We supply dog grooming salons, where staff still lift heavy dogs on to fixed tables by hand.
We want an electric lift table with an overhead bar for restraint loops, about 2,000 a year.

1. It lifts dogs of up to 100 kg. The standing surface is at least 1,050 x 500 mm, and wet paws must grip it.
2. The dog steps on by itself, at no more than 330 mm. The groomer works standing, with the surface at 950 mm or more.
3. The full rise with the heaviest dog takes 90 seconds at most. A salon handles two dogs an hour all day, each raised and lowered once.
4. The groomer's hands stay on the dog while it moves. Movement stops when the control is released, and the surface stays where it is if the power fails. A person may step on the control with 750 N.
5. The bar holds two loops, with their fixing points anywhere from 250 to 650 mm above the surface. It withstands a 250 N pull at 45 degrees from a dog that stands on the table.
6. The table doesn't tip wherever the dog stands on it. The surface stays level within 1 degree with the dog's weight centred as near as 150 mm to either end.
7. A load of 150 kg standing in the middle leaves no lasting bend.
8. It fits a bay of 1,550 x 750 mm at every height, measured over all that sticks out, and stands firm on floors that are out of level by 10 mm.
9. It weighs no more than 50 kg, so that two people can move it.
10. It plugs into a UK 230 V socket and is protected to IP44, among loose hair and splashes.

# The design

**What the brief fixes**

1. The lift needs at least 620 mm of travel from a low start. I choose 800 mm, from 291 to 1,091 mm. The top is 1,200 x 600 mm.
2. Four load cases size the parts:
   - the 100 kg dog (981 N) with the table folded, when the drive works hardest
   - the dog near one end at full height
   - 150 kg standing in the middle
   - 250 N on a loop, which is 177 N sideways and 177 N down

**Rising straight from a low start**

3. I use one X-shaped scissor with arms of 1,140 mm between end pivots. Swinging from 4.0 to 50.5 degrees, it rises 1,140 x (0.771 - 0.069) = 800 mm.
   - Two stacked scissors could have shorter arms. With this base and top, though, a second 50 mm layer puts the lowest height at 341 mm, over the limit, and adds pivots and play.
   - Parallel swinging arms of this length would carry the top 237 mm along the bay over even the minimum 620 mm of travel. The base would have to reach under both positions.
4. The folded stack is 55 (feet) + 50 (rail) + 135 (rest post and plug) + 30 (top rail) + 21 (board and mat) = 291 mm.
5. The feet stand 612.5 mm and 310 mm from the middle, outside the top's edges at 600 and 300. A dog on the top therefore always stands within them. Someone on the floor could still tip the empty table with a level pull at the raised bar of about 512 N x 0.31 m / 1.85 m = 86 N. A dog on the top returns its pull through its paws. So a lug under each end of the base takes an M10 stud from the floor. At a pull of 250 N the two studs hold (250 x 1.85 - 512 x 0.31) / 0.31 = 980 N. Their nuts fit at any height of the feet, and come undone before a move. Once the table is off them, the studs must be screwed out of their anchors too, as they stand about 85 mm out of the floor. The instructions forbid use without them.

**Pushing a nearly flat scissor**

6. Pushing the rollers along their tracks would need 981 / tan 4.0° = 14 kN for the dog alone. Even starting at the 330 mm limit it would need 9.4 kN.
7. Instead, a linear actuator pushes on a bridge across the inner arms. Its upper pin stands 63 mm above the arms' centreline and its lower pin 75 mm below the base hinge. When folded, this gives a lever of 199 mm about the hinge, so the dog asks for 981 x 1,137 / 199 = 5.6 kN. With both pins on the centrelines the lever would be 37 mm and the force 30 kN.
8. With the top's weight and friction I estimate 7.6 kN, still to be tested. I buy an 8 kN, 24 V actuator with 230 mm of stroke. It must hold 11 kN at rest, because 150 kg just above the rest posts asks for 5.6 x 1.5 + 2.0 = 10.4 kN. At its full-load speed of 3 mm/s the rise takes 77 s. Two dogs an hour run it for 4 x 77 = 308 s, or 8.6%, within its 10% duty.
9. The actuator is self-locking, so the top stays up without power. It only pushes, so it can't pull the top down on a hand or foot, though the weight of the top and a dog still presses on whatever is caught. Nor can it hold the top to the base while the table is carried. Two 25 mm straps with cam buckles do that, round the folded table, over the mat and under the base rails.

**Arms, pivots and tracks**

10. The inner arms carry the drive. With the dog in the middle, each takes, beside the bridge, 3,800 N x 75 mm plus about 310 N x 392 mm = 407 Nm, or about 135 MPa of bending in 20 x 50 x 2 tube. The outer arms then see about 176 Nm at the crossing, roughly 77 MPa with 1.5 mm walls. Both are S355.
11. The bridge is 30 x 50 x 2.5 tube. The offset pin twists it, so welded caps close its ends and keep the section square.
12. The outer frame balances about the crossing like a seesaw. With the dog in the middle, its lower rollers press upwards, so the tracks must hold them from above as well. Each track is a folded 3 mm channel with 2 mm of play round a 50 mm roller.
13. The base hinge takes about 7 kN. Two bronze bushes carry it at 7,000 / (2 x 16 x 20) = 11 MPa. The other four pivots are lighter: M12 bolts clamp 18 mm sleeves that turn in moulded acetal bushes. The near bosses are 48 mm long and locate the frames. The far ones are 44 mm and float, to take up welding tolerance.
14. The arms pass each other with a 25 mm gap.

**A bar that a dog pulls on**

15. Two 22 mm square stainless uprights stand in sockets on the top, so the bar rises with the dog. The crossbar slides down them by 659 mm. Its two halves telescope to suit the uprights' spacing.
16. With the pull on one loop, the nearer upright takes 177 x 890 / 1,240 = 127 N, 0.82 m above the socket's middle, or 104 Nm. A flat-backed socket would resist rocking by friction alone, so the clamp knob presses the upright into a 90 degree V. With 2 kN of clamp and friction of 0.15, the V holds 1,000 x tan 53.5° x 0.076 = 103 Nm, which falls just short. A harder pull shifts the upright 0.5 mm sideways, until the top guide stops it.
17. Stop pins rest on the sockets, so the uprights end 25 mm above the base when the table is right down. A screw across each foot, below the socket, stops the upright after 40 mm of lift. Without it, the upright would no longer fill the socket above 59 mm, the knob would lose it at 97 mm, and it would come out at 138 mm.

**Making 2,000 a year**

18. Frames: stock tube, sawn, drilled and MIG-welded in jigs, then powder-coated. This asks for plain sections, butt joints and room for the torch. The hinge post bosses are reamed in line after welding.
19. Tracks, tray and power bracket: laser-cut and folded, each in one thickness with an inside radius to match. Lugs and plates are laser-cut flat.
20. Rollers and pivot bushes: 8,000 and 16,000 a year justify moulds. They need draft and even walls.
21. Axles and hinge shaft: turned C45, zinc-plated. The hinge shaft is also ground.
22. Bar: 304 tube, TIG-welded and polished.
23. Top: routed 18 mm poplar plywood, sealed all over with paint, with a glued rubber mat for grip and a soft edging. At 0.45 kg a litre it saves 12.6 litres x 0.3 kg = 3.8 kg against MDF. That also takes 37 N x 1,137 / 199 = 0.2 kN off the drive, which I leave in the 7.6 kN as room in hand.
24. Bought: actuator, sealed 24 V supply, two sealed foot switches, levelling feet, knobs, hooks, plugs, bronze bushes and fasteners. The two floor studs, with their anchors, nuts and washers, and the two carrying straps go loose in the box, and aren't in the model yet.

**Order of assembly**

25. Weld and coat the frames, then fit most of their plugs, and their bushes and feet.
26. Bolt the two scissor frames together at the crossing. Add axles, rollers and clips.
27. Run the lower rollers into the base tracks, then plug the outer arms' lower ends. Shim the base hinge, push its shaft through and lock its nuts.
28. Slide the top frame on to the upper rollers and bolt its hinges.
29. Pin the actuator. Fit the power unit, then the pedal tray.
30. Bolt on the sockets, then screw the covered board on from below.
31. Add uprights and the screws across their feet, then crossbar, knobs and loops.

**Check against the brief**

- 1: size met, 1,200 x 600 mm. Lifting 100 kg is to be tested (7.6 kN estimated against 8 kN), as is the mat's grip.
- 2: met, 291 and 1,091 mm. With the feet 20 mm out the lowest height is 311 mm.
- 3: met on the actuator's rating, 77 s and 8.6% duty.
- 4: met for hands-free control, stopping on release and holding without power. The 750 N tread on the pedal tray is to be tested.
- 5: height met, with eyes from about 98 to 757 mm above the top. The pull is to be tested, since a socket's V holds 103 Nm and the pull asks for 104 Nm with the bar fully up, or 90 Nm at 650 mm. So the V holds at the brief's heights; with the bar fully up the upright may shift 0.5 mm, until its guide stops it.
- 6: tipping met with the dog on the top. Level is to be tested; I estimate 0.65 degrees at full height with the weight 150 mm from the left end.
- 7: **missed** on the estimate. The main sections have room, but I estimate 260 MPa beside the bridge's end welds at the rated load. At 1.5 times that, 390 MPa in S355, a tiny local set is possible, so plates must stiffen that joint; their size is to be worked out. The actuator is specified to hold 11 kN at rest, against the 10.4 kN that this load asks for.
- 8: met, 1,376 mm over the knobs and 668 mm over the feet. The feet screw out 20 mm with the whole nut still engaged.
- 9: **missed.** I aimed for 46 kg, but the walls that carry the rated load bring it to about 52.2 kg, even with the plywood board. The carrying straps, the guards and the plates under 7 add to that. Would the buyer accept it?
- 10: supply met. IP44 for the whole table is to be tested. The actuator is specified only as IPX4, which says nothing about hair, so its maker must confirm IP44 or I must choose another.

**Weak spot to mend before release**

- The guard is **missed**: the scissor is open. A bellows round it must keep hands and paws from the closing arms. The uprights' feet close to 25 mm above the base outside it, and need a guard of their own. How the bellows folds into the 135 mm between base and top, and clears the pedals and uprights, is to be worked out. The model below has neither these guards nor the plates under 7; both hold up its release.

design.py (build123d, millimetres) builds the pieces and their assembly, and ends with product, the parts list, where each made piece names the folder of its shop programs. Its other words: bodies: what moves as one, the first standing still; joins: how the copies of a body hold; joints: a tree, each at 0 in the pose drawn; stops: copies that meet at the end of a range; loops: pins that close a linkage; cables: drawn only; order: each copy with the way it comes from, and how far; show: about six seconds of the product at work; along: threaded on before the wire is fixed; in_place: wound, tied or threaded where it sits; carries: the load of its use; yearly: how many are made in a year; spec: the ratings, loads, sizes and flows of such a product. Part 1 of 3:

FILE: design.py
"""Electric scissor-lift grooming table with an overhead bar, raised to working height."""
from math import asin, atan2, cos, degrees, radians, sin, sqrt, tan

from build123d import *


X, Y, Z = Vector(1, 0, 0), Vector(0, 1, 0), Vector(0, 0, 1)
SIDES = (-1, 1)  # near, far; or left, right
BASED = (Align.CENTER, Align.CENTER, Align.MIN)

# Stock tube: width, height, wall
FRAME, RAIL, POST = (25, 50, 1.5), (25, 50, 2), (25, 25, 2)
INNER_ARM, OUTER_ARM = (20, 50, 2), (20, 50, 1.5)
BEAM, TOP_RAIL = (25, 50, 3), (30, 30, 1.5)
BRIDGE = SOCKET = (30, 50, 2.5)
# The sliding tubes have 1 of play; the outer ones have a flat-rolled seam and are welded on a copper mandrel, which keeps the bore clear
SLEEVE, UPRIGHT, BAR, INNER_BAR = (25.4, 25.4, 1.2), (22, 22, 2), (23, 23, 1.5), (19, 19, 1.2)
CORNER = 1.5  # outside corner radius of a tube, in walls
THIN, THICK, LUG_T = 2, 3, 5  # sheet and plate
CLEAR = {4: 4.5, 5: 5.5, 6: 6.6, 8: 9, 12: 12.5}  # clearance holes
PILOT, WELD_GAP = {8: 10.5, 10: 12.5}, 0.25  # holes for the collars of DIN 929 weld nuts; round a tube that is welded in
ACCESS_D, VENT_D, RIVET_NUT_D, RIVET_NUT_L, PLUG_T = 12, 3, 7, 11, 3

# Base
BASE_Z, RAIL_L, RAIL_Y, END_L, FOOT_Y = 55, 1200, 190, 654, 310
BASE_MID, BASE_TOP, RAIL_IN = BASE_Z + RAIL[1] / 2, BASE_Z + RAIL[1], RAIL_Y - RAIL[0]
RAIL_MID, END_X = RAIL_Y - RAIL[0] / 2, (RAIL_L + FRAME[0]) / 2
REST_XS, REST_L, HINGE_POST_L, CROSS_X = (-90, 486), 132, 58, 332
TRACK_X, TRACK_L, TRACK_W = -350, 480, 35
ROLLER_D, TRACK_PLAY = 50, 2  # a roller bears on one flange and clears the other
TRACK_H, AXLE_H = ROLLER_D + TRACK_PLAY + 2 * THICK, ROLLER_D / 2 + THICK
FOOT_D, FOOT_H, FOOT_NECK, FOOT_THREAD = 48, 22, 9, 50  # M10
FLOOR_LUG, FLOOR_HOLE_X = (56, 40), 13  # an M10 stud from the floor has room in its M12 clearance hole

# Scissor: a frame's x is 0 at its hinge and -ARM at its rollers
ARM, ANGLE, HINGE_X, HINGE_Z = 1140, 49, 575, BASE_TOP + AXLE_H
RISE, SPAN = ARM * sin(radians(ANGLE)), ARM * cos(radians(ANGLE))
HINGE_END, ROLLER_END, OUTER_Y, FINGER_GAP = 19, 15, 140, 25  # gap between the passing arms
ARM_PLUG = (1.5, 6)  # head and shank
OUTER_IN, OUTER_FACE = OUTER_Y - OUTER_ARM[0] / 2, OUTER_Y + OUTER_ARM[0] / 2
INNER_FACE = OUTER_IN - FINGER_GAP
INNER_Y, INNER_IN = INNER_FACE - INNER_ARM[0] / 2, INNER_FACE - INNER_ARM[0]
INNER_TIE_X, OUTER_TIE_X, BRIDGE_X = -300, -288, -773
BRIDGE_END = INNER_FACE - THICK  # its caps lie flush with the arms
INNER = Pos(HINGE_X, 0, HINGE_Z) * Rot(0, ANGLE, 0)
OUTER = Pos(HINGE_X, 0, HINGE_Z + RISE) * Rot(0, -ANGLE, 0)
CENTRE = (INNER * Pos(-ARM / 2, 0, 0)).position

# Centre and top pivots: a sleeve, clamped by an M12 bolt and a class 8 nut at 80 Nm, runs in two flanged bushes
PIVOT_M, SLEEVE_D, SLEEVE_WALL, SLEEVE_BORE, CRUSH_L, PLAY = 12, 18, 3, 12.2, 24, 0.5
BOSS_D, BOSS_WALL, SEAT_D = 25, 3, 21
BOSS_LS = (48, 44)  # the near boss locates the frame; the far one floats on its sleeve, and takes up the welded frames' widths
BUSH_D, BUSH_L, BUSH_BORE, FLANGE_D, FLANGE_T = SEAT_D + 0.1, 8, SLEEVE_D + 0.3, 26, 2
CRUSH_RIBS, CRUSH_RIB_D, CRUSH_RIB_H = 12, 1, 0.1
BOLT_LS, BOLT_THREAD = (100, 80), 30  # ISO 4014: the plain shank centres the sleeve
PIVOT_REACH = BOSS_LS[0] / 2 + FLANGE_T + PLAY
MID_BOSS_Y, TOP_BOSS_Y = OUTER_IN - PIVOT_REACH, RAIL_IN - PIVOT_REACH

# Base hinge: it takes the actuator's thrust on two bronze bushes; its shaft lies in a boss in each post
PIVOT_D, PIVOT_HOLE, POST_BOSS_L, POST_BOSS_WALL, POST_BOSS_BORE = 16, 16.25, 29, 5, 16.1
HINGE_SEAT_D, HINGE_BUSH_L, HINGE_FLANGE_D, HINGE_BUSH_BORE = 20, 18, 24, 16  # ISO 2795; the bore is H7 once pressed in
SHAFT_D = HINGE_BUSH_BORE - 0.05  # ground, with room for its zinc
SHIM_D, SHIM_T, POST_BOSS_Y = 22, 1, RAIL_MID - POST_BOSS_L / 2  # none to three shims a side, to suit the welded base
HINGE_TUBE_Y = POST_BOSS_Y - PLAY - SHIM_T - FLANGE_T
SHOULDER_Y = POST_BOSS_Y + POST_BOSS_L + 1  # the nuts lock on the shoulders at 25 Nm, and don't draw the posts together
STUD_L, RELIEF_D, RELIEF_L, SHOULDER_CHAMFER = 15, 9.5, 2, 0.5

# Rollers and their axles
ROLLER_L, ROLLER_BORE, TREAD, ROLLER_WALL, ROLLER_RIBS, RIB_T, DRAFT = 28, PIVOT_D + 0.3, 22, 3, 8, 1.6, 0.75
ROLLER_PLAY, AXLE_L, SPACER_D, SPACER_WALL = 1, 368, 20, 1.5
ROLLER_Y, SPACER_L = OUTER_FACE + ROLLER_PLAY, OUTER_FACE - INNER_FACE
CLIP_Y = ROLLER_Y + ROLLER_L + ROLLER_PLAY
STUD_CHAMFER, AXLE_CHAMFER, PIN_CHAMFER = 1.2, 1, 0.8
AXLE_GROOVE, PIN_GROOVE = 12, 8
E_CLIP = {PIN_GROOVE: (16, 1), AXLE_GROOVE: (23, 1.3)}  # DIN 6799: outside, thickness
GROOVE_W = {groove: t + 0.05 for groove, (d, t) in E_CLIP.items()}

# Top
TOP_L, TOP_W, TOP_R, BOARD_T, MAT_T = 1200, 600, 35, 18, 3
EDGE_T, EDGE_H, BARB_T, BARB_L, GROOVE_L = 5, 22, 2.5, 7, 8
FRAME_X, END_FACE, FRAME_Z = 590, 581.5, HINGE_Z + RISE + AXLE_H
BOARD_Z, TOP_RAIL_Y, TOP_END_X = FRAME_Z + TOP_RAIL[1], RAIL_Y - TOP_RAIL[0] / 2, END_FACE - POST[0] / 2
TOP_Z, TOP_END_Z = BOARD_Z + BOARD_T + MAT_T, BOARD_Z - POST[1] / 2
END_SCREW_Y, TEE_D, TEE_L, TEE_FLANGE, TEE_T, TEE_SEAT = 78, 7.5, 13, 19, 1.5, 20  # M6 T-nuts under the mat
BOARD_SCREWS = [(a * TOP_END_X, s * END_SCREW_Y) for a in SIDES for s in SIDES] + [(0, s * TOP_RAIL_Y) for s in SIDES]
HINGE_LUG_R, HINGE_LUG_W = 17, 60
LOW_RISE, LIFT = BASE_TOP + REST_L + PLUG_T - HINGE_Z - AXLE_H, 800
LOW_ANGLE, HIGH_ANGLE = (degrees(asin(rise / ARM)) for rise in (LOW_RISE, LOW_RISE + LIFT))

# Actuator: the upper pin stands above the arms, so that 7.6 kN, friction included, lifts 100 kg from the rest posts; the top runs from 291 to 1091
LOWER_PIN, ROD_PIN = Vector(270, 0, 58), Vector(-704, 0, 63)
UPPER_PIN = (INNER * Pos(ROD_PIN)).position
THRUST = UPPER_PIN - LOWER_PIN
ROD_IN, ROD_OUT = (((INNER * Rot(0, angle - ANGLE, 0) * Pos(ROD_PIN)).position - LOWER_PIN).length - THRUST.length for angle in (LOW_ANGLE, HIGH_ANGLE))
ACTUATOR = Pos(LOWER_PIN) * Rot(0, degrees(atan2(THRUST.X, THRUST.Z)), 0)
PIN_HOLE, PIN_D, PIN_L, PIN_HEAD_D, PIN_HEAD_T, LUG_Y, LUG_R, LUG_LAP = 10, 9.8, 41, 16, 3, 13, 15, 12
PIN_CLIP, LUG_HOLE = 2 * (LUG_Y + LUG_T) + 0.8, PIN_D + 0.3  # play for lugs that are welded on a jig pin
EYE_W, ROD_D, PISTON_D, PISTON_L, GLAND_L = 25, 25, 30, 30, 15
CASE_Z, NECK_Z, TUBE_Z, TUBE_END, MOTOR_D, MOTOR_AT = 30, 92, 132, 412, 58, (14, 61)
CASE_SCREWS = (22, -35, 55), (20, -24, 122)

# Power unit and its bracket, in the inner frame
BRACKET_X, BRACKET_L, BRACKET_TOP, BRACKET_H, BRACKET_W, BRACKET_PITCH = -105, 128, 8, 72, 70, 92
BRACKET_SCREW_XS = [BRACKET_X + s * BRACKET_PITCH / 2 for s in SIDES]
BRACKET_SCREW_Z, POWER_X, POWER_Y, POWER_PITCH, POWER_BOX = -5, -130, 38, 60, (120, 68, 34)
POWER_Z, POWER_SEAT = BRACKET_TOP - BRACKET_H + THIN, (BRACKET_X - POWER_X, BRACKET_W - THIN - POWER_Y)
GRIP_XS, LEAD_BOW = (-15, -30), 30  # the mains and motor leads leave the unit's inner side, along the hinge; the mains lead's bow at its tie
INSERT_L = 12  # M4 inserts in the power unit and the pedals
EARTH_XS, EARTH_Y, STUD_FLANGE, TERMINAL_T, TERMINAL_L = (-57, -215), 20, 1, 0.8, 16  # earth studs on the bracket, the near arm and the right end
MAINS_PLUG = Pos(446, 30, 108) * Rot(0, -35, 0)  # it hangs on its tied-up lead
PLUG_NECK, TIE_D, TIE_W = 10, 13, 3
MOUNT_HOLE, MOUNT_H, MAINS_MOUNT, PEDAL_MOUNT_YS = 6, 7, (12, 35), (-120, -70)  # push-in ties on the cross member and the right end

# Pedal tray, sloping down from the near rail
TRAY_W, TRAY_D, TRAY_H, TRAY_SLOPE, TRAY_LIP = 185, 102, 46, 13, 16
TRAY_X, TRAY_Y, TRAY_SCREW_YS, TRAY_SCREW_Z = (RAIL_L - TRAY_W) / 2, -RAIL_Y - 1.5, (-210, -260), BASE_Z + 10
TRAY = Pos(TRAY_X, TRAY_Y, BASE_Z + TRAY_H) * Rot(TRAY_SLOPE, 0, 0)
TRAY_HOLES = [(TRAY.inverse() * Pos(TRAY_X, y, TRAY_SCREW_Z)).position for y in TRAY_SCREW_YS]
STAY_L, STAY_ROOT, STAY_TIP = 80, 38, 20
PEDAL_W, PEDAL_L, PEDAL_H, PEDAL_X, PEDAL_Y, PEDAL_PITCH, PEDAL_SWING = 66, 84, 22, 48, -47, 44, 4
PEDAL_HINGE, PEDAL_LEAD = Vector(0, 32, 13), Vector(-22, PEDAL_L / 2 - 3.5, 12)
PEDALS = [TRAY * Pos(s * PEDAL_X, PEDAL_Y, 0) for s in SIDES]

# Overhead bar
UPRIGHT_X, UPRIGHT_TOP, SLEEVE_L = 620, TOP_Z + 792, 150
UPRIGHT_L = 950
UPRIGHT_SCREW_Z = UPRIGHT_TOP - UPRIGHT_L + 14  # below the socket, so that the upright can't be drawn out
SLACK = (SLEEVE[0] - UPRIGHT[0]) / 2 - SLEEVE[2]
SLEEVE_X, RIGHT_HALF = UPRIGHT_X + SLACK, Pos(-SLACK, SLACK)  # the screws press each tube against the far wall
BAR_END, BAR_Z, BRACE_REACH = SLEEVE_X - SLEEVE[0] / 2, UPRIGHT_TOP - 14, 88
OUTER_BAR_L, INNER_BAR_L, BAR_KNOB_X, SLEEVE_KNOB_Z = 667, 760, -33, UPRIGHT_TOP - 100
BAR_UNDER = (BAR_Z - SLACK - INNER_BAR[1] / 2, BAR_Z - BAR[1] / 2)
BRACE_L = BRACE_REACH / cos(radians(45))
SOCKET_L, SOCKET_TOP, PLATE_W, PLATE_SKIRT, PLATE_EAR, PLATE_BOLT_Y = 76, BOARD_Z - 2, 140, 50, 26, 56
BOLT_SPACER_D, BOLT_SPACER_WALL, BOLT_SPACER_L = 12, 1.5, POST[0] - POST[2]
SOCKET_X, SOCKET_Z = END_FACE + LUG_T + SOCKET[1] / 2, SOCKET_TOP - SOCKET_L / 2
VEE_DEPTH = UPRIGHT[0] - (2 - sqrt(2)) * CORNER * UPRIGHT[2]  # from the upright's axis to the point of the 90 degree V that it is clamped into
VEE_FLOOR = UPRIGHT[0] / 2 + 2  # the V ends in a flat here, on which the stop pin lands if it points at the table
VEE_W, VEE_H, VEE_R, BEAD_ROOM = 24, 22, 1, 4  # a block carries the V from guide to guide
VEE_X, VEE_L = SOCKET_X - SOCKET[1] / 2 + SOCKET[2], SOCKET_L - 2 * (LUG_T + BEAD_ROOM)
FLAT_Y, FLAT_Z = VEE_DEPTH - VEE_FLOOR, UPRIGHT_X - VEE_FLOOR - VEE_X  # the flat's half width, and its height over the block's back
STOP_D, STOP_L = 6, 8
STOP_Z = SOCKET_TOP + STOP_D / 2
BAR_KNOB, SOCKET_KNOB, KNOB_STUD, WING_STUD = (23, 11, 7), (30, 12, 25), 20, 12  # lobe radius, head, hub; M8
EYE_X, EYE_D, EYE_R, EYE_LEG, EYE_DROP, EYE_HOLE = 270, 4, 5.5, 5, 3.5, 4.1
CLAW_R, CLAW_D, HOOK_WIRE, SWIVEL_W, HOOK_L = 7, 5, 3, 16, 35
JAW_ANGLE, JAW_SWING, LEVER_L, HUB_R, RIVET_D, STEM_D, COLLAR_L = 45, 20, 16, 4, 3, 4.5, 4
HOOK_SEAT, HOOK_PIN, COLLAR_Z = CLAW_R - (EYE_D + CLAW_D) / 2, Z * -12, SWIVEL_W - HOOK_L - COLLAR_L / 2
STRAP_W, STRAP_T, STRAP_NECK, STRAP_BEND, LOOP_R = 10, 1.2, 262, 10, 6
STRAP_THROAT, PLY_GAP, SEAM, JOG, JOG_L = -18.2, 0.1, 22, 10, 5.7  # the strap's ends lap under the hook
SLIDER_Z, SLIDER_L, ADJUSTER_Z, ADJUSTER_L, SLIDER_WAY = -250, 18, -273, 22, 190  # slid up to the lap, they open the loop from 260 to 650 round
KEEPER_GAP = SLIDER_Z - ADJUSTER_Z - (SLIDER_L + ADJUSTER_L) / 2

# Folded strips: straights, and bends as (angle, inside radius)
TRACK_FOLDS = [TRACK_W - 2 * THICK, (90, THICK), TRACK_H - 4 * THICK, (90, THICK), TRACK_W - 2 * THICK]
BRACKET_FOLDS = [BRACKET_W - 2 * THIN, (90, THIN), BRACKET_H - 2 * THIN]
TRAY_FOLDS = [TRAY_D, (TRAY_SLOPE - 90, THICK), TRAY_LIP]
TRAY_SIDE_FOLDS = [TRAY_W / 2 - 2 * THICK, (-90, THICK), TRAY_H]
TRAY_SIDE = [(0, -2 * THICK), (-TRAY_D, -2 * THICK), (-TRAY_D, (TRAY_D * sin(radians(TRAY_SLOPE)) - TRAY_H) / cos(radians(TRAY_SLOPE))),
             (-TRAY_H * sin(radians(TRAY_SLOPE)), -TRAY_H * cos(radians(TRAY_SLOPE)))]


def bight(radius, angle):
    """Two plies that lie together part by an angle, and turn round a radius."""
    a = radians(angle)
    flare = ((radius + STRAP_T / 2) * cos(a) - (STRAP_T + PLY_GAP) / 2 - (STRAP_BEND + STRAP_T / 2) * (1 - cos(a))) / sin(a)
    return [(-angle, STRAP_BEND), flare, (180 + 2 * angle, radius), flare, (-angle, STRAP_BEND)]


STRAP_FOLDS = [SEAM, *bight(HOOK_WIRE / 2 + 0.1, 5), STRAP_NECK, *bight(LOOP_R, 3), STRAP_NECK - SEAM - 2 * JOG_L,
               (-JOG, STRAP_BEND), JOG_L, (JOG, STRAP_BEND), SEAM]


def through(section, way, d, *places):
    """Holes across a tube that lies along x, at places (x, offset): start, direction, diameter, depth."""
    depth, across = (section[0], Z) if way.Y else (section[1], Y)
    return [(X * x + across * offset - way * depth / 2, way, d, depth) for x, offset in places]


def one_wall(section, way, d, *places):
    """The same, through the first wall only."""
    return [(point, way, d, 2 * section[2]) for point, *_ in through(section, way, d, *places)]


def inner_screw(section, way, m, *places):
    """A screw whose head goes in through the first wall and bears on the second."""
    return one_wall(section, way, ACCESS_D, *places) + one_wall(section, -way, CLEAR[m], *places)


FOOT_HOLES = one_wall(FRAME, Z, PILOT[10], (-FOOT_Y, 0), (FOOT_Y, 0))
RIGHT_END_HOLES = (FOOT_HOLES + inner_screw(FRAME, Y, 5, *[(y, TRAY_SCREW_Z - BASE_MID) for y in TRAY_SCREW_YS])
                   + one_wall(FRAME, -Y, MOUNT_HOLE, *[(y, 0) for y in PEDAL_MOUNT_YS]))
CROSS_MEMBER_HOLES = one_wall(BEAM, -Y, MOUNT_HOLE, MAINS_MOUNT[::-1])
BRIDGE_HOLES = one_wall(BRIDGE, Y, VENT_D, (0, 0))  # vents the capped tube in welding
HINGE_POST_HOLES = through(FRAME, Y, BOSS_D + WELD_GAP, (HINGE_Z - BASE_TOP, 0))
INNER_ARM_HOLES = (through(INNER_ARM, Y, BOSS_D + WELD_GAP, (0, 0), (-ARM / 2, 0)) + through(INNER_ARM, Y, PIVOT_HOLE, (-ARM, 0))
                   + one_wall(INNER_ARM, Y, RIVET_NUT_D, *[(x, BRACKET_SCREW_Z) for x in BRACKET_SCREW_XS]))  # spare in the far arm
OUTER_ARM_HOLES = (through(OUTER_ARM, Y, BOSS_D + WELD_GAP, (0, 0)) + through(OUTER_ARM, Y, SLEEVE_D + WELD_GAP, (-ARM / 2, 0))
                   + through(OUTER_ARM, Y, PIVOT_HOLE, (-ARM, 0)))
TOP_RAIL_HOLES = inner_screw(TOP_RAIL, Z, 6, (0, 0))
PLATE_BOLTS = [(s * PLATE_BOLT_Y, 0) for s in SIDES]
TOP_END_HOLES = (inner_screw(POST, Z, 6, (-END_SCREW_Y, 0), (END_SCREW_Y, 0))
                 + one_wall(POST, Y, CLEAR[8], *PLATE_BOLTS) + one_wall(POST, -Y, BOLT_SPACER_D + 0.25, *PLATE_BOLTS))
SOCKET_HOLES = one_wall(SOCKET, Z, PILOT[8], (0, 0))
UPRIGHT_HOLES = one_wall(UPRIGHT, -Y, STOP_D, (STOP_Z - UPRIGHT_TOP, 0)) + through(UPRIGHT, Y, CLEAR[5], (UPRIGHT_SCREW_Z - UPRIGHT_TOP, 0))
SLEEVE_HOLES = one_wall(SLEEVE, Z, PILOT[8], (SLEEVE_KNOB_Z - UPRIGHT_TOP, 0))
INNER_BAR_HOLES = one_wall(INNER_BAR, Z, EYE_HOLE, *[(BAR_END - EYE_X, s * EYE_R) for s in SIDES])
OUTER_BAR_HOLES = (one_wall(BAR, Z, EYE_HOLE, *[(BAR_END - EYE_X, s * EYE_R) for s in SIDES])
                   + one_wall(BAR, -Z, PILOT[8], (BAR_END - BAR_KNOB_X, 0)))

# Sawn rectangular tubes, along x: section, from, to, holes
TUBES = {
    "base_rail": (RAIL, -RAIL_L / 2, RAIL_L / 2, []),
    "left_end": (FRAME, -END_L / 2, END_L / 2, FOOT_HOLES),
    "right_end": (FRAME, -END_L / 2, END_L / 2, RIGHT_END_HOLES),
    "cross_member": (BEAM, -RAIL_IN, RAIL_IN, CROSS_MEMBER_HOLES),
    "rest_post": (POST, 0, REST_L, []),
    "hinge_post": (FRAME, 0, HINGE_POST_L, HINGE_POST_HOLES),
    "inner_arm": (INNER_ARM, -ARM - ROLLER_END, HINGE_END, INNER_ARM_HOLES),
    "outer_arm": (OUTER_ARM, -ARM - ROLLER_END, HINGE_END, OUTER_ARM_HOLES),
    "inner_tie": (FRAME, -INNER_IN, INNER_IN, []),
    "outer_tie": (FRAME, -OUTER_IN, OUTER_IN, []),
    "bridge": (BRIDGE, -BRIDGE_END, BRIDGE_END, BRIDGE_HOLES),
    "top_rail": (TOP_RAIL, PLUG_T - FRAME_X, FRAME_X - PLUG_T, TOP_RAIL_HOLES),
    "top_end": (POST, TOP_RAIL[0] - RAIL_Y, RAIL_Y - TOP_RAIL[0], TOP_END_HOLES),
    "socket": (SOCKET, LUG_T - SOCKET_L / 2, SOCKET_L / 2 - LUG_T, SOCKET_HOLES),
    "upright": (UPRIGHT, -UPRIGHT_L, -PLUG_T, UPRIGHT_HOLES),
    "corner_sleeve": (SLEEVE, -SLEEVE_L, 0, SLEEVE_HOLES),
    "inner_bar": (INNER_BAR, 0, INNER_BAR_L, INNER_BAR_HOLES),
    "outer_bar": (BAR, 0, OUTER_BAR_L, OUTER_BAR_HOLES),
}


def at(point, way, x_dir=None):
    """A place whose z points the given way."""
    return Plane(point, x_dir=x_dir, z_dir=way).location


def box_tube(section, start, end, holes):
    w, h, wall = section
    with BuildPart() as tube:
        with BuildSketch(Plane.YZ.offset(start)):
            RectangleRounded(w, h, CORNER * wall)
            RectangleRounded(w - 2 * wall, h - 2 * wall, (CORNER - 1) * wall, mode=Mode.SUBTRACT)
        extrude(amount=end - start)
        for point, way, d, depth in holes:
            with Locations(at(point, way)):
                Cylinder(d / 2, depth, align=BASED, mode=Mode.SUBTRACT)
    return tube.part


def ring(d, bore, length):
    with BuildPart() as part:
        with BuildSketch():
            Circle(d / 2)
            Circle(bore / 2, mode=Mode.SUBTRACT)
        extrude(amount=length)
    return part.part


def folded(folds, t, width):
    """A strip that starts along +y on z = 0, centred in x; a positive bend turns up."""
    with BuildPart() as strip:
        with BuildSketch(Plane.YZ):
            with BuildLine():
                point, way = Vector(0, t / 2), X
                for fold in folds:
                    edge = JernArc(point, way, fold[1] + t / 2, fold[0]) if isinstance(fold, tuple) else Line(point, point + way * fold)
                    point, way = edge @ 1, edge % 1
            trace(line_width=t)
        extrude(amount=width / 2, both=True)
    return strip.part

def lug(corners, radius, hole):
    """A plate with a round eye at the origin, drawn out to the given corners."""
    with BuildPart() as plate:
        with BuildSketch():
            with BuildLine():
                first, last = (PolarLine((0, 0), radius, degrees(atan2(y, x)) + s * (90 - degrees(asin(radius / Vector(x, y).length))), mode=Mode.PRIVATE) @ 1
                               for s, (x, y) in zip(SIDES, (corners[0], corners[-1])))
                Polyline(first, *corners, last)
                RadiusArc(last, first, -radius)
            make_face()
            Circle(hole / 2, mode=Mode.SUBTRACT)
        extrude(amount=LUG_T / 2, both=True)
    return plate.part


# Base
def make_base_rail():
    return box_tube(*TUBES["base_rail"])


def make_left_end():
    return box_tube(*TUBES["left_end"])


def make_right_end():
    return box_tube(*TUBES["right_end"])


def make_cross_member():
    return box_tube(*TUBES["cross_member"])


def make_rest_post():
    return box_tube(*TUBES["rest_post"])


def make_hinge_post():
    return box_tube(*TUBES["hinge_post"])


def make_post_boss():
    return ring(BOSS_D, POST_BOSS_BORE, POST_BOSS_L)


def make_track():
    return folded(TRACK_FOLDS, THICK, TRACK_L)


def make_base_lug():
    """Butts on the cross member and laps over it."""
    face, low = CROSS_X - BEAM[1] / 2 - LOWER_PIN.X, BASE_Z - LOWER_PIN.Z
    top, end = low + BEAM[0], face + BEAM[1] / 2
    return lug([(face, low), (face, top), (end, top), (end, top + LUG_LAP), (face, top + LUG_LAP)], LUG_R, LUG_HOLE)


def make_tray_stay():
    with BuildPart() as stay:
        with BuildSketch():
            Polygon((0, 0), (STAY_L, 0), (STAY_L, STAY_TIP), (0, STAY_ROOT), align=None)
            with Locations(*[(-y - RAIL_Y, TRAY_SCREW_Z - BASE_Z) for y in TRAY_SCREW_YS]):
                Circle(CLEAR[5] / 2, mode=Mode.SUBTRACT)
        extrude(amount=LUG_T)
    return stay.part


def make_floor_lug():
    """Lies under the base's end; a stud from the floor comes up through its hole."""
    with BuildPart() as plate:
        with BuildSketch() as outline:
            Rectangle(*FLOOR_LUG)
            fillet(outline.vertices(), 4)
            with Locations((FLOOR_HOLE_X, 0)):
                Circle(CLEAR[12] / 2, mode=Mode.SUBTRACT)
        extrude(amount=LUG_T)
    return plate.part


def make_tray():
    """The top face lies at z = 0, its rear edge on the x axis."""
    with BuildPart() as tray:
        with Locations(Pos(0, 0, -THICK) * Rot(0, 0, 180)):
            add(folded(TRAY_FOLDS, THICK, TRAY_W - 4 * THICK))
        with BuildPart() as sides:
            with Locations(*[Pos(0, -TRAY_D / 2, -THICK) * Rot(0, 0, s * 90) for s in SIDES]):
                add(folded(TRAY_SIDE_FOLDS, THICK, TRAY_D))
            with BuildSketch(Plane.YZ):
                Polygon((0, 0), (-TRAY_D, 0), *TRAY_SIDE[2:], TRAY_SIDE[0], align=None)
                with Locations(*[(p.Y, p.Z) for p in TRAY_HOLES]):
                    Circle(CLEAR[5] / 2, mode=Mode.SUBTRACT)
            extrude(amount=TRAY_W, both=True, mode=Mode.INTERSECT)
        with Locations((0, PEDAL_Y)), GridLocations(2 * PEDAL_X, PEDAL_PITCH, 2, 2):
            Hole(CLEAR[4] / 2, 2 * THICK)
    return tray.part


# Scissor
def make_inner_arm():
    return box_tube(*TUBES["inner_arm"])


def make_outer_arm():
    return box_tube(*TUBES["outer_arm"])


def make_inner_tie():
    return box_tube(*TUBES["inner_tie"])


def make_outer_tie():
    return box_tube(*TUBES["outer_tie"])


def make_bridge():
    return box_tube(*TUBES["bridge"])


def make_bridge_cap():
    """Welded to the bridge all round and to the arm below: it keeps the tube square under the actuator's twist."""
    with BuildPart() as cap:
        with BuildSketch():
            RectangleRounded(BRIDGE[1], BRIDGE[0], CORNER * BRIDGE[2])
        extrude(amount=THICK)
    return cap.part


def make_bridge_lug():
    """Butts on the bridge and laps under it as far as its back wall."""
    face, low = BRIDGE_X + BRIDGE[1] / 2 - ROD_PIN.X, FRAME[1] / 2 - ROD_PIN.Z
    end = face - BRIDGE[1]
    return lug([(face, low + BRIDGE[0]), (face, low), (end, low), (end, low - LUG_LAP), (face, low - LUG_LAP)], LUG_R, LUG_HOLE)


def make_boss():
    return ring(BOSS_D, SEAT_D, BOSS_LS[0])


def make_floating_boss():
    return ring(BOSS_D, SEAT_D, BOSS_LS[1])


def make_hinge_tube():
    with BuildPart() as tube:
        add(ring(BOSS_D, BOSS_D - 2 * BOSS_WALL, 2 * HINGE_TUBE_Y))
        with Locations(at((0, 0, 0), -Z), at((0, 0, 2 * HINGE_TUBE_Y), Z)):
            Hole(HINGE_SEAT_D / 2, HINGE_BUSH_L + FLANGE_T)
    return tube.part


def make_bush():
    """Crush ribs keep it tight in its seat at any tolerance."""
    with BuildPart() as bush:
        Cylinder(FLANGE_D / 2, FLANGE_T, align=BASED)
        Cylinder(BUSH_D / 2, BUSH_L, rotation=(180, 0, 0), align=BASED)
        chamfer(bush.edges().sort_by(Axis.Z)[0], 0.5)
        with BuildSketch(), PolarLocations((BUSH_D - CRUSH_RIB_D) / 2 + CRUSH_RIB_H, CRUSH_RIBS):
            Circle(CRUSH_RIB_D / 2)
        extrude(amount=1 - BUSH_L)
        with BuildSketch(Plane.XY.offset(FLANGE_T)):
            Circle(BUSH_BORE / 2)
        extrude(amount=-FLANGE_T - BUSH_L, taper=-DRAFT, mode=Mode.SUBTRACT)
    return bush.part


def make_pivot_sleeve():
    return ring(SLEEVE_D, SLEEVE_BORE, 2 * PIVOT_REACH)


def make_crush_tube():
    return ring(SLEEVE_D, SLEEVE_BORE, CRUSH_L)


def make_spacer():
    return ring(SPACER_D, SPACER_D - 2 * SPACER_WALL, SPACER_L)


def make_axle_tube():
    """Ties the outer arms together round the lower axle."""
    return ring(SPACER_D, SPACER_D - 2 * SPACER_WALL, 2 * OUTER_IN)


def make_hinge_shaft():
    """An M12 stud at each end."""
    with BuildPart() as shaft:
        Cylinder(PIVOT_M / 2, 2 * (SHOULDER_Y + STUD_L))
        chamfer(shaft.edges().filter_by(GeomType.CIRCLE), STUD_CHAMFER)
        with Locations(*[at(Z * s * SHOULDER_Y, Z * s) for s in SIDES]):
            add(ring(PIVOT_D, RELIEF_D, RELIEF_L), mode=Mode.SUBTRACT)
        Cylinder(SHAFT_D / 2, 2 * SHOULDER_Y)
        chamfer(shaft.edges().filter_by(GeomType.CIRCLE).group_by(SortBy.RADIUS)[-1], SHOULDER_CHAMFER)
    return shaft.part


def make_axle():
    with BuildPart() as axle:
        Cylinder(PIVOT_D / 2, AXLE_L)
        chamfer(axle.edges().filter_by(GeomType.CIRCLE), AXLE_CHAMFER)
        with Locations(*[at(Z * s * CLIP_Y, Z * s) for s in SIDES]):
            add(ring(PIVOT_D, AXLE_GROOVE, GROOVE_W[AXLE_GROOVE]), mode=Mode.SUBTRACT)
    return axle.part


def make_roller():
    """Rim, ribbed web and hub, drafted from the web; the hub stands out toward the arm."""
    bore, rim, web, half = ROLLER_BORE / 2, ROLLER_D / 2, ROLLER_WALL / 2, TREAD / 2
    hub, lip, slope = bore + ROLLER_WALL, rim - ROLLER_WALL, tan(radians(DRAFT))
    with BuildPart() as roller:
        for way, long in ((Z, half), (-Z, ROLLER_L - half)):
            with BuildSketch(Plane((0, 0, 0), x_dir=X, z_dir=X.cross(way))) as profile:
                Polygon((bore, 0), (rim, 0), (rim - slope * half, half), (lip + slope * half, half), (lip, web),
                        (hub, web), (hub - slope * long, long), (bore + slope * long, long), align=None)
                fillet(profile.vertices().group_by(Axis.Y)[1], 1)
            revolve()
            with BuildSketch(Plane((0, 0, 0), x_dir=X, z_dir=way)), PolarLocations((bore + rim) / 2, ROLLER_RIBS):
                Rectangle(rim - hub, RIB_T)
            extrude(amount=half - 1, taper=DRAFT)
    return roller.part


def make_clevis_pin():
    with BuildPart() as pin:
        Cylinder(PIN_D / 2, PIN_L, align=BASED)
        Cylinder(PIN_HEAD_D / 2, PIN_HEAD_T, rotation=(180, 0, 0), align=BASED)
        ends = pin.edges().filter_by(GeomType.CIRCLE).sort_by(Axis.Z)
        chamfer([ends[0], ends[-1]], PIN_CHAMFER)
        with Locations((0, 0, PIN_CLIP)):
            add(ring(PIN_HEAD_D, PIN_GROOVE, GROOVE_W[PIN_GROOVE]), mode=Mode.SUBTRACT)
    return pin.part


def make_power_bracket():
    with BuildPart() as bracket:
        add(folded(BRACKET_FOLDS, THIN, BRACKET_L))
        with Locations(POWER_SEAT), GridLocations(POWER_PITCH, 0, 2, 1):
            Hole(CLEAR[4] / 2)
        with Locations(Plane.XZ * Pos(0, BRACKET_H - BRACKET_TOP + BRACKET_SCREW_Z)), GridLocations(BRACKET_PITCH, 0, 2, 1):
            Hole(CLEAR[5] / 2)
    return bracket.part


# Top
def make_top_rail():
    return box_tube(*TUBES["top_rail"])


def make_top_end():
    return box_tube(*TUBES["top_end"])


def make_hinge_lug():
    """The rail ends just beyond the hinge, so the lug leans inward."""
    end = FRAME_X - PLUG_T - HINGE_X
    return lug([(end, AXLE_H), (end - HINGE_LUG_W, AXLE_H), (end - HINGE_LUG_W, AXLE_H - LUG_T)], HINGE_LUG_R, CLEAR[PIVOT_M])


def slab(inset, thickness):
    """The top's outline, set in from the edging's crown."""
    with BuildPart() as plate:
        with BuildSketch():
            RectangleRounded(TOP_L - 2 * inset, TOP_W - 2 * inset, TOP_R - inset)
        extrude(amount=thickness)
    return plate.part


def make_board():
    with BuildPart() as board:
        add(slab(EDGE_T, BOARD_T))
        with Locations((0, 0, (BOARD_T - BARB_T) / 2)):
            add(slab(0, BARB_T) - slab(EDGE_T + GROOVE_L, BARB_T), mode=Mode.SUBTRACT)
        with Locations(*[(x, y, BOARD_T) for x, y in BOARD_SCREWS]):
            CounterBoreHole(TEE_D / 2, TEE_SEAT / 2, TEE_T)
    return board.part


def make_mat():
    return slab(EDGE_T, MAT_T)


def make_edging():
    with BuildPart() as edging:
        with Locations((0, 0, BOARD_T + MAT_T - EDGE_H)):
            add(slab(0, EDGE_H))
            fillet(edging.edges().filter_by(Axis.Z, reverse=True), EDGE_T - PLAY)
            add(slab(EDGE_T, EDGE_H), mode=Mode.SUBTRACT)
        with Locations((0, 0, (BOARD_T - BARB_T) / 2)):
            add(slab(EDGE_T, BARB_T) - slab(EDGE_T + BARB_L, BARB_T))
    return edging.part


def make_socket():
    return box_tube(*TUBES["socket"])


def make_socket_guide():
    """Caps the socket. The knob, at +x, presses two corners of the upright into the V, so that it can't rock across the table."""
    side, front = UPRIGHT[0] / 2 + SLACK, UPRIGHT[0] / 2 + 2 * SLACK
    with BuildPart() as guide:
        with BuildSketch():
            RectangleRounded(SOCKET[1], SOCKET[0], CORNER * SOCKET[2])
        with BuildSketch(Plane((UPRIGHT_X - SOCKET_X, 0, 0)), mode=Mode.PRIVATE) as window:
            Polygon((-VEE_FLOOR, FLAT_Y), (-VEE_FLOOR, -FLAT_Y), (side - VEE_DEPTH, -side), (front, -side), (front, side), (side - VEE_DEPTH, side), align=None)
            fillet(window.vertices(), 2)
        extrude(amount=LUG_T)
        extrude(window.sketch, LUG_T, mode=Mode.SUBTRACT)
    return guide.part


def make_socket_vee():
    """Backs the upright wherever the knob bites it. Its back, z = 0, lies on the socket's wall, and is fillet-welded to it at both ends."""
    with BuildPart() as vee:
        with BuildSketch(Plane.YZ):
            RectangleRounded(VEE_W, VEE_H, VEE_R, align=(Align.CENTER, Align.MIN))
            mouth = FLAT_Y + VEE_H - FLAT_Z
            Polygon((-FLAT_Y, FLAT_Z), (FLAT_Y, FLAT_Z), (mouth, VEE_H), (-mouth, VEE_H), align=None, mode=Mode.SUBTRACT)
        extrude(amount=VEE_L / 2, both=True)
    return vee.part


def make_socket_plate():
    """A skirt with two bolting ears at its upper end, which is +x."""
    with BuildPart() as plate:
        with BuildSketch() as outline:
            Rectangle(SOCKET_L, PLATE_SKIRT)
            with Locations(((SOCKET_L - PLATE_EAR) / 2, 0)):
                Rectangle(PLATE_EAR, PLATE_W)
            fillet(outline.vertices(), 4)
            with Locations((TOP_END_Z - SOCKET_Z, 0)), GridLocations(0, 2 * PLATE_BOLT_Y, 1, 2):
                Circle(CLEAR[8] / 2, mode=Mode.SUBTRACT)
        extrude(amount=LUG_T)
    return plate.part


def make_bolt_spacer():
    return ring(BOLT_SPACER_D, BOLT_SPACER_D - 2 * BOLT_SPACER_WALL, BOLT_SPACER_L)


# Overhead bar
def make_upright():
    return box_tube(*TUBES["upright"])


def make_corner_sleeve():
    return box_tube(*TUBES["corner_sleeve"])


def make_inner_bar():
    return box_tube(*TUBES["inner_bar"])


def make_outer_bar():
    return box_tube(*TUBES["outer_bar"])

def make_brace():
    with BuildPart() as brace:
        add(box_tube(INNER_BAR, -BRACE_L, BRACE_L, []))
        for s in SIDES:
            split(bisect_by=Plane((s * BRACE_L / 2, 0, 0), z_dir=(s, 1, 0)), keep=Keep.BOTTOM)
    return brace.part


def make_eye():
    with BuildPart() as eye:
        with BuildLine(Plane.YZ) as path:
            Line((-EYE_R, EYE_LEG), (-EYE_R, 0))
            CenterArc((0, 0), EYE_R, 180, 180)
            Line((EYE_R, 0), (EYE_R, EYE_LEG))
        with BuildSketch(Plane((0, -EYE_R, EYE_LEG))):
            Circle(EYE_D / 2)
        sweep(path=path.line)
    return eye.part


def make_strap():
    return folded(STRAP_FOLDS, STRAP_T, STRAP_W)


# Bought parts
def make_plug(section, head=PLUG_T, shank=8):
    """Ribbed tube plug; the tube's end is z = 0."""
    w, h, wall = section
    with BuildPart() as plug:
        with BuildSketch():
            RectangleRounded(w, h, CORNER * wall)
        extrude(amount=head)
        fillet(plug.edges().group_by(Axis.Z)[-1], head / 2)
        with BuildSketch():
            RectangleRounded(w - 2 * wall, h - 2 * wall, wall)
            Rectangle(w - 2 * wall - 4, h - 2 * wall - 4, mode=Mode.SUBTRACT)
        extrude(amount=-shank)
    return plug.part


def make_hinge_bush():
    with BuildPart() as bush:
        Cylinder(HINGE_FLANGE_D / 2, FLANGE_T, align=BASED)
        Cylinder(HINGE_SEAT_D / 2, HINGE_BUSH_L, rotation=(180, 0, 0), align=BASED)
        Hole(HINGE_BUSH_BORE / 2)
        ends = bush.edges().filter_by(GeomType.CIRCLE).group_by(Axis.Z)
        chamfer(ends[0] + ends[-1], 0.4)
    return bush.part


def make_foot_pad():
    with BuildPart() as pad:
        with BuildSketch(Plane.XZ) as profile:
            Polygon((0, 0), (FOOT_D / 2, 0), (FOOT_D / 2, 7), (10, FOOT_H), (5, FOOT_H), (5, FOOT_H / 2), (0, FOOT_H / 2), align=None)
            fillet(profile.vertices().filter_by_position(Axis.X, 10, FOOT_D), 2)
        revolve()
    return pad.part


def make_foot_stem():
    with BuildPart() as stem:
        Cylinder(5, FOOT_H / 2 + FOOT_NECK + FOOT_THREAD, align=BASED)
        with BuildSketch(Plane.XY.offset(FOOT_H / 2 + FOOT_NECK)):
            RegularPolygon(7, 6, major_radius=False)
        extrude(amount=-6)
    return stem.part


def make_knob(radius, head, hub, stud=KNOB_STUD):
    """Three-lobed clamp knob; the tip of its stud is z = 0."""
    with BuildPart() as knob:
        with BuildSketch(Plane.XY.offset(stud)) as lobes:
            with BuildLine():
                for k in range(3):
                    RadiusArc(*[(X * radius * 1.1).rotate(Axis.Z, 120 * n) for n in (k, k + 1)], -2.5 * radius)
            make_face()
            fillet(lobes.vertices(), radius / 4)
        extrude(amount=hub + head)
        fillet(knob.edges().group_by(Axis.Z)[-1], 2)
        with BuildSketch(Plane.XZ):
            Polygon((0, stud + hub + head), (0, stud + 8), (4, stud + 8), (4, stud), (7, stud), (hub + 5, stud + hub),
                    (radius + 2, stud + hub), (radius + 2, stud + hub + head), align=None)
        revolve(mode=Mode.INTERSECT)
    return knob.part


def make_knob_stud():
    with BuildPart() as stud:
        Cylinder(4, KNOB_STUD + 8, align=BASED)
    return stud.part


def make_actuator_case():
    """Rear eye, worm gear case, motor and the neck that holds the tube."""
    with BuildPart() as case:
        with BuildSketch(Plane.XY.offset(CASE_Z)), Locations((5, 0)):
            RectangleRounded(64, 70, 12)
        extrude(amount=NECK_Z - CASE_Z)
        fillet(case.edges().group_by(Axis.Z)[0] + case.edges().group_by(Axis.Z)[-1], 5)
        with BuildSketch(Plane.XY.offset(NECK_Z)), Locations((7, 0)):
            RectangleRounded(60, 58, 18)
        extrude(amount=8)
        with BuildSketch(Plane.XY.offset(NECK_Z)), Locations((7, 0)):
            RectangleRounded(58, 48, 16)
        extrude(amount=TUBE_Z - NECK_Z)
        with BuildSketch(Plane.XZ), Locations(MOTOR_AT):
            Circle(MOTOR_D / 2)
        extrude(amount=-120)
        fillet(case.edges().group_by(Axis.Y)[-1], 6)
        with BuildSketch(Plane.XZ):
            SlotCenterPoint((0, CASE_Z / 2), (0, 0), EYE_W)
            Circle(PIN_HOLE / 2, mode=Mode.SUBTRACT)
        extrude(amount=EYE_W / 2, both=True)
    return case.part


def make_actuator_screw():
    with BuildPart() as head:
        Cylinder(4, 2.5, align=BASED)
        fillet(head.edges().sort_by(Axis.Z)[-1], 1.5)
    return head.part


def make_actuator_tube():
    """The rib carries the two limit switches."""
    with BuildPart() as tube:
        with BuildSketch(Plane.XY.offset(TUBE_Z)):
            Circle(19)
            with Locations((17, 0)):
                RectangleRounded(28, 24, 6)
        extrude(amount=TUBE_END - TUBE_Z)
        with Locations(at(Z * TUBE_Z, -Z)):
            CounterBoreHole(ROD_D / 2 + 0.1, PISTON_D / 2 + 0.1, TUBE_END - TUBE_Z - GLAND_L)
    return tube.part

def make_actuator_rod():
    with BuildPart() as rod:
        foot = TUBE_END - GLAND_L - ROD_OUT - PISTON_L
        with Locations(Z * foot):
            Cylinder(PISTON_D / 2, PISTON_L, align=BASED)
            Cylinder(ROD_D / 2, THRUST.length + EYE_W / 2 - foot, align=BASED)
        fillet(rod.edges().sort_by(Axis.Z)[-1], 5)
        with Locations(at(Z * THRUST.length, Y)):
            Hole(PIN_HOLE / 2)
    return rod.part


def make_power_unit():
    with BuildPart() as unit:
        Box(*POWER_BOX, align=BASED)
        fillet(unit.edges(), 4)
        with Locations(at((0, 0, 0), -Z)), GridLocations(POWER_PITCH, 0, 2, 1):
            Hole(2, INSERT_L)
    return unit.part


def make_pedal_base():
    with BuildPart() as base:
        with BuildSketch():
            RectangleRounded(PEDAL_W - 5, PEDAL_L - 7, 3)
        extrude(amount=PEDAL_H - 3)
        split(bisect_by=Plane(Pos(PEDAL_HINGE) * Rot(PEDAL_SWING, 0, 0)).offset(PEDAL_H - 2 - PEDAL_HINGE.Z), keep=Keep.BOTTOM)
        with Locations(at(PEDAL_HINGE, X)):
            Hole(2)
        with Locations(at((0, 0, 0), -Z, X)), GridLocations(0, PEDAL_PITCH, 1, 2):
            Hole(2, INSERT_L)
    return base.part


def make_treadle():
    with BuildPart() as treadle:
        with BuildSketch(Plane.XY.offset(6)):
            RectangleRounded(PEDAL_W, PEDAL_L, 5)
        extrude(amount=PEDAL_H - 6)
        fillet(treadle.edges().group_by(Axis.Z)[-1], 2)
        with BuildSketch(Plane.XY.offset(PEDAL_H)), Locations((0, -12)):
            RectangleRounded(PEDAL_W - 6, 54, 4)
        extrude(amount=1.5)
        with BuildSketch():
            RectangleRounded(PEDAL_W - 4, PEDAL_L - 4, 3)
        extrude(amount=PEDAL_H - 2, mode=Mode.SUBTRACT)
        with Locations(at(PEDAL_HINGE, X)):
            Hole(2.1)
        with Locations(at(PEDAL_LEAD, Y)):
            Cylinder(3.5, 5, align=BASED, mode=Mode.SUBTRACT)
    return treadle.part


def make_pedal_pin():
    with BuildPart() as pin:
        Cylinder(2, PEDAL_W + 1)
        with Locations(*[at(Z * s * (PEDAL_W + 1) / 2, Z * s) for s in SIDES]):
            add(make_actuator_screw())
    return pin.part


def make_mains_plug():
    """BS 1363; the lead enters at the origin."""
    with BuildPart() as plug:
        with BuildSketch(Plane.XZ) as face:
            Polygon((-24, -10), (-11, -56), (11, -56), (24, -10), align=None)
            fillet(face.vertices(), 6)
        extrude(amount=11, both=True)
        Cylinder(PLUG_NECK / 2, 12, rotation=(180, 0, 0), align=BASED)
        with BuildSketch(Plane.XZ):
            with Locations((0, -22)), GridLocations(22.2, 0, 2, 1):
                Rectangle(6.35, 4)
        extrude(amount=-29)
        with BuildSketch(Plane.XZ), Locations((0, -44.2)):
            Rectangle(4, 8)
        extrude(amount=-34)
    return plug.part


def make_lead_tie(wall):
    """Cable tie on a split, barbed peg; the lead runs along y."""
    with BuildPart() as tie:
        with BuildSketch(Plane.XZ), Locations((0, MOUNT_H)):
            Circle(MOUNT_H - 1)
            Circle(MOUNT_H - 2, mode=Mode.SUBTRACT)
        extrude(amount=TIE_W / 2, both=True)
        Cylinder(MOUNT_HOLE, 1.5, align=BASED)
        with Locations(at((0, 0, 0), -Z)):
            Cylinder(MOUNT_HOLE / 2 - 0.05, wall, align=BASED)
        with Locations(at(Z * -wall, -Z)):
            Cone(MOUNT_HOLE / 2 + 0.4, 2, 4, align=BASED)
        with Locations(at((0, 0, 0), -Z)):
            Box(MOUNT_HOLE / 2, 2 * MOUNT_HOLE, 2 * MOUNT_HOLE, align=BASED, mode=Mode.SUBTRACT)
    return tie.part


def claw(start, end):
    """A part of the hook's ring, between two angles up from +x."""
    with BuildPart() as part:
        with BuildSketch(Rot(0, -start, 0)), Locations((CLAW_R, 0)):
            Circle(CLAW_D / 2)
        revolve(axis=Axis((0, 0, 0), -Y), revolution_arc=end - start)
    return part.part


def make_snap_hook():
    """The claw that carries the load, its cheek with the trigger's rivet, and the swivel's stem; the origin is the claw's centre."""
    with BuildPart() as hook:
        add(claw(JAW_ANGLE, 270))
        with BuildSketch(Plane.XZ):
            SlotCenterPoint((-1, HOOK_PIN.Z + 1.5), (0, HOOK_PIN.Z), 2 * HUB_R)
        extrude(amount=-RIVET_D)
        with Locations(at(Z * COLLAR_Z, Z)):
            Cylinder(STEM_D / 2, HOOK_PIN.Z - COLLAR_Z, align=BASED)
            Cylinder(STEM_D / 2 + 1, 2, rotation=(180, 0, 0), align=BASED)
        with Locations(at(HOOK_PIN, -Y)):
            Cylinder(HUB_R + 0.2, CLAW_D, align=BASED, mode=Mode.SUBTRACT)
            Cylinder(RIVET_D / 2, CLAW_D / 2, align=BASED)
        with Locations(at(HOOK_PIN - Y * CLAW_D / 2, -Y)):
            Cylinder(RIVET_D / 2 + 1, 0.8, align=BASED)
    return hook.part


def make_hook_trigger():
    """Jaw and thumb lever; a spring keeps the jaw shut against the claw."""
    with BuildPart() as trigger:
        with BuildSketch(Plane.XZ.offset(0.1)):
            with BuildLine():
                Polyline((-LEVER_L, HOOK_PIN.Z), (0, HOOK_PIN.Z), (X * CLAW_R).rotate(Axis.Z, 5 - JAW_ANGLE))
            trace(line_width=2)
            with Locations((0, HOOK_PIN.Z)):
                Circle(HUB_R)
                Circle(RIVET_D / 2 + 0.05, mode=Mode.SUBTRACT)
        extrude(amount=CLAW_D / 2 - 0.2)
        add(claw(-JAW_ANGLE - 10, JAW_ANGLE))
    return trigger.part


def make_hook_swivel():
    with BuildPart() as swivel:
        with BuildSketch(Plane.XZ, mode=Mode.PRIVATE) as path, Locations((0, SWIVEL_W / 2 - HOOK_L)):
            RectangleRounded(SWIVEL_W, SWIVEL_W, HOOK_WIRE)
        with BuildSketch(Plane((0, 0, -HOOK_L), z_dir=X)):
            Circle(HOOK_WIRE / 2)
        sweep(path=path.sketch.wire())
        with Locations(Z * COLLAR_Z):
            Cylinder(HUB_R, COLLAR_L, align=BASED)
            Cylinder(STEM_D / 2 + 0.05, COLLAR_L, align=BASED, mode=Mode.SUBTRACT)
    return swivel.part


def make_keeper(length, wall):
    """Slider or adjuster: a flat sleeve that grips both plies of the strap."""
    with BuildPart() as keeper:
        Box(STRAP_W + 2 * wall, 2 * STRAP_T + 2 * wall, length)
        fillet(keeper.edges(), 0.8 * wall)
        Box(STRAP_W, 2 * STRAP_T, length, mode=Mode.SUBTRACT)
    return keeper.part


HEX = {5: (8, 4.7, 6.2), 8: (13, 6.8, 9.2), 10: (16, 8.4, 8.4), 12: (18, 10.4, 14.9)}  # across flats, nut height, height with its insert
BUTTON = {4: (7.6, 2.2), 5: (9.5, 2.75), 6: (10.5, 3.3), 8: (14, 4.4)}  # head of ISO 7380
WASHER = {8: (16, 8.4, 1.6), 12: (24, 13, 2.5)}  # ISO 7089
WELD_NUT = {8: (14, 5.6, 0.9), 10: (17, 6.9, 1.1)}  # DIN 929: across flats, height, collar
WASHER_T = WASHER[PIVOT_M][2]


def make_nut(m, flats, height, overall=0):
    with BuildPart() as nut:
        with BuildSketch():
            RegularPolygon(flats / 2, 6, major_radius=False)
        extrude(amount=height)
        Cylinder(0.46 * flats, max(height, overall), align=BASED)
        Hole(m / 2)
    return nut.part


def make_weld_nut(m):
    flats, height, collar = WELD_NUT[m]
    with BuildPart() as nut:
        add(make_nut(m, flats, height))
        with Locations(Z * -collar):
            add(ring(PILOT[m] - 0.1, m, collar))
    return nut.part


def make_dome_nut():
    with BuildPart() as nut:
        Cylinder(8.55, 24, align=BASED)
        fillet(nut.edges().sort_by(Axis.Z)[-1], 8.4)
        add(make_nut(PIVOT_M, 18, 9.6))
        Cylinder(PIVOT_M / 2, 14.4, align=BASED, mode=Mode.SUBTRACT)
    return nut.part


def make_pivot_bolt(length):
    with BuildPart() as bolt:
        with BuildSketch():
            RegularPolygon(9, 6, major_radius=False)
        extrude(amount=7.5)
        Cylinder(PIVOT_M / 2, length, rotation=(180, 0, 0), align=BASED)
    return bolt.part


def make_screw(m, length):
    d, h = BUTTON[m]
    with BuildPart() as screw:
        Cylinder(d / 2, h, align=BASED)
        fillet(screw.edges().sort_by(Axis.Z)[-1], 0.8 * h)
        Cylinder(m / 2, length, rotation=(180, 0, 0), align=BASED)
        with BuildSketch(Plane.XY.offset(h)):
            RegularPolygon(0.31 * m, 6, major_radius=False)
        extrude(amount=-0.6 * h, mode=Mode.SUBTRACT)
    return screw.part


def make_t_nut():
    with BuildPart() as nut:
        Cylinder(TEE_D / 2, TEE_L, align=BASED)
        Cylinder(TEE_FLANGE / 2, TEE_T, rotation=(180, 0, 0), align=BASED)
        Hole(6 / 2)
    return nut.part


def make_earth_stud():
    with BuildPart() as stud:
        Cylinder(4.5, STUD_FLANGE, align=BASED)
        Cylinder(5 / 2, 10, align=BASED)
    return stud.part


def make_terminal():
    """Ring terminal; its barrel points along +x."""
    with BuildPart() as terminal:
        with BuildSketch():
            Circle(4.5)
            Rectangle(TERMINAL_L, 3.5, align=(Align.MIN, Align.CENTER))
            Circle(5.3 / 2, mode=Mode.SUBTRACT)
        extrude(amount=TERMINAL_T)
        with Locations(at((TERMINAL_L, 0, 2), -X)):
            Cylinder(2, TERMINAL_L / 2, align=BASED)
    return terminal.part


def make_wing_screw():
    """DIN 316 M8; its tip is z = 0."""
    with BuildPart() as screw:
        Cylinder(4, WING_STUD, align=BASED)
        with Locations(Z * WING_STUD):
            Cone(8, 6, 10, align=BASED)
        with BuildSketch(Plane.XZ) as wings, Locations((0, WING_STUD)):
            Polygon((-7, 1), (7, 1), (22, 15), (12, 22), (4, 9), (-4, 9), (-12, 22), (-22, 15), align=None)
            fillet(wings.vertices().filter_by_position(Axis.Y, WING_STUD + 12, WING_STUD + 22), 4)
        extrude(amount=1.5, both=True)
    return screw.part


def make_e_clip(groove):
    d, t = E_CLIP[groove]
    with BuildPart() as clip:
        add(ring(d, groove, t))
        with Locations((0, d / 2)):
            Box(0.85 * groove, d, 3 * t, mode=Mode.SUBTRACT)
    return clip.part


def pair(x, y, z, out=1):
    """Two places at -y and +y, with z pointing outward (or inward, for out = -1)."""
    return [at((x, s * y, z), Y * s * out, X) for s in SIDES]


ACROSS, LYING, STANDING, UPRIGHT_PLATE = Rot(0, 0, 90), at((0, 0, 0), X, Y), Rot(0, -90, 0), Rot(90, 0, 0)
FEET = [(a * END_X, s * FOOT_Y) for a in SIDES for s in SIDES]
RESTS = [(x, s * RAIL_MID) for x in REST_XS for s in SIDES]
TOP_HINGE_Z, ROLLER_X = HINGE_Z + RISE, HINGE_X - SPAN
ROLLERS = [place for z in (HINGE_Z, TOP_HINGE_Z) for place in pair(ROLLER_X, ROLLER_Y + ROLLER_L - TREAD / 2, z)]
BOLT_SEATS = pair(CENTRE.X, OUTER_IN + CRUSH_L, CENTRE.Z) + pair(HINGE_X, RAIL_IN + LUG_T, TOP_HINGE_Z)
NUT_SEATS = pair(CENTRE.X, MID_BOSS_Y - PIVOT_REACH, CENTRE.Z, -1) + pair(HINGE_X, TOP_BOSS_Y - PIVOT_REACH, TOP_HINGE_Z, -1)
PLATE_NUTS = [at((a * (END_FACE - POST[0]), s * PLATE_BOLT_Y, TOP_END_Z), X * -a, Y) for a in SIDES for s in SIDES]
SOCKET_KNOBS = [at((a * (UPRIGHT_X + UPRIGHT[0] / 2), 0, SOCKET_Z), X * a, Z * a) for a in SIDES]
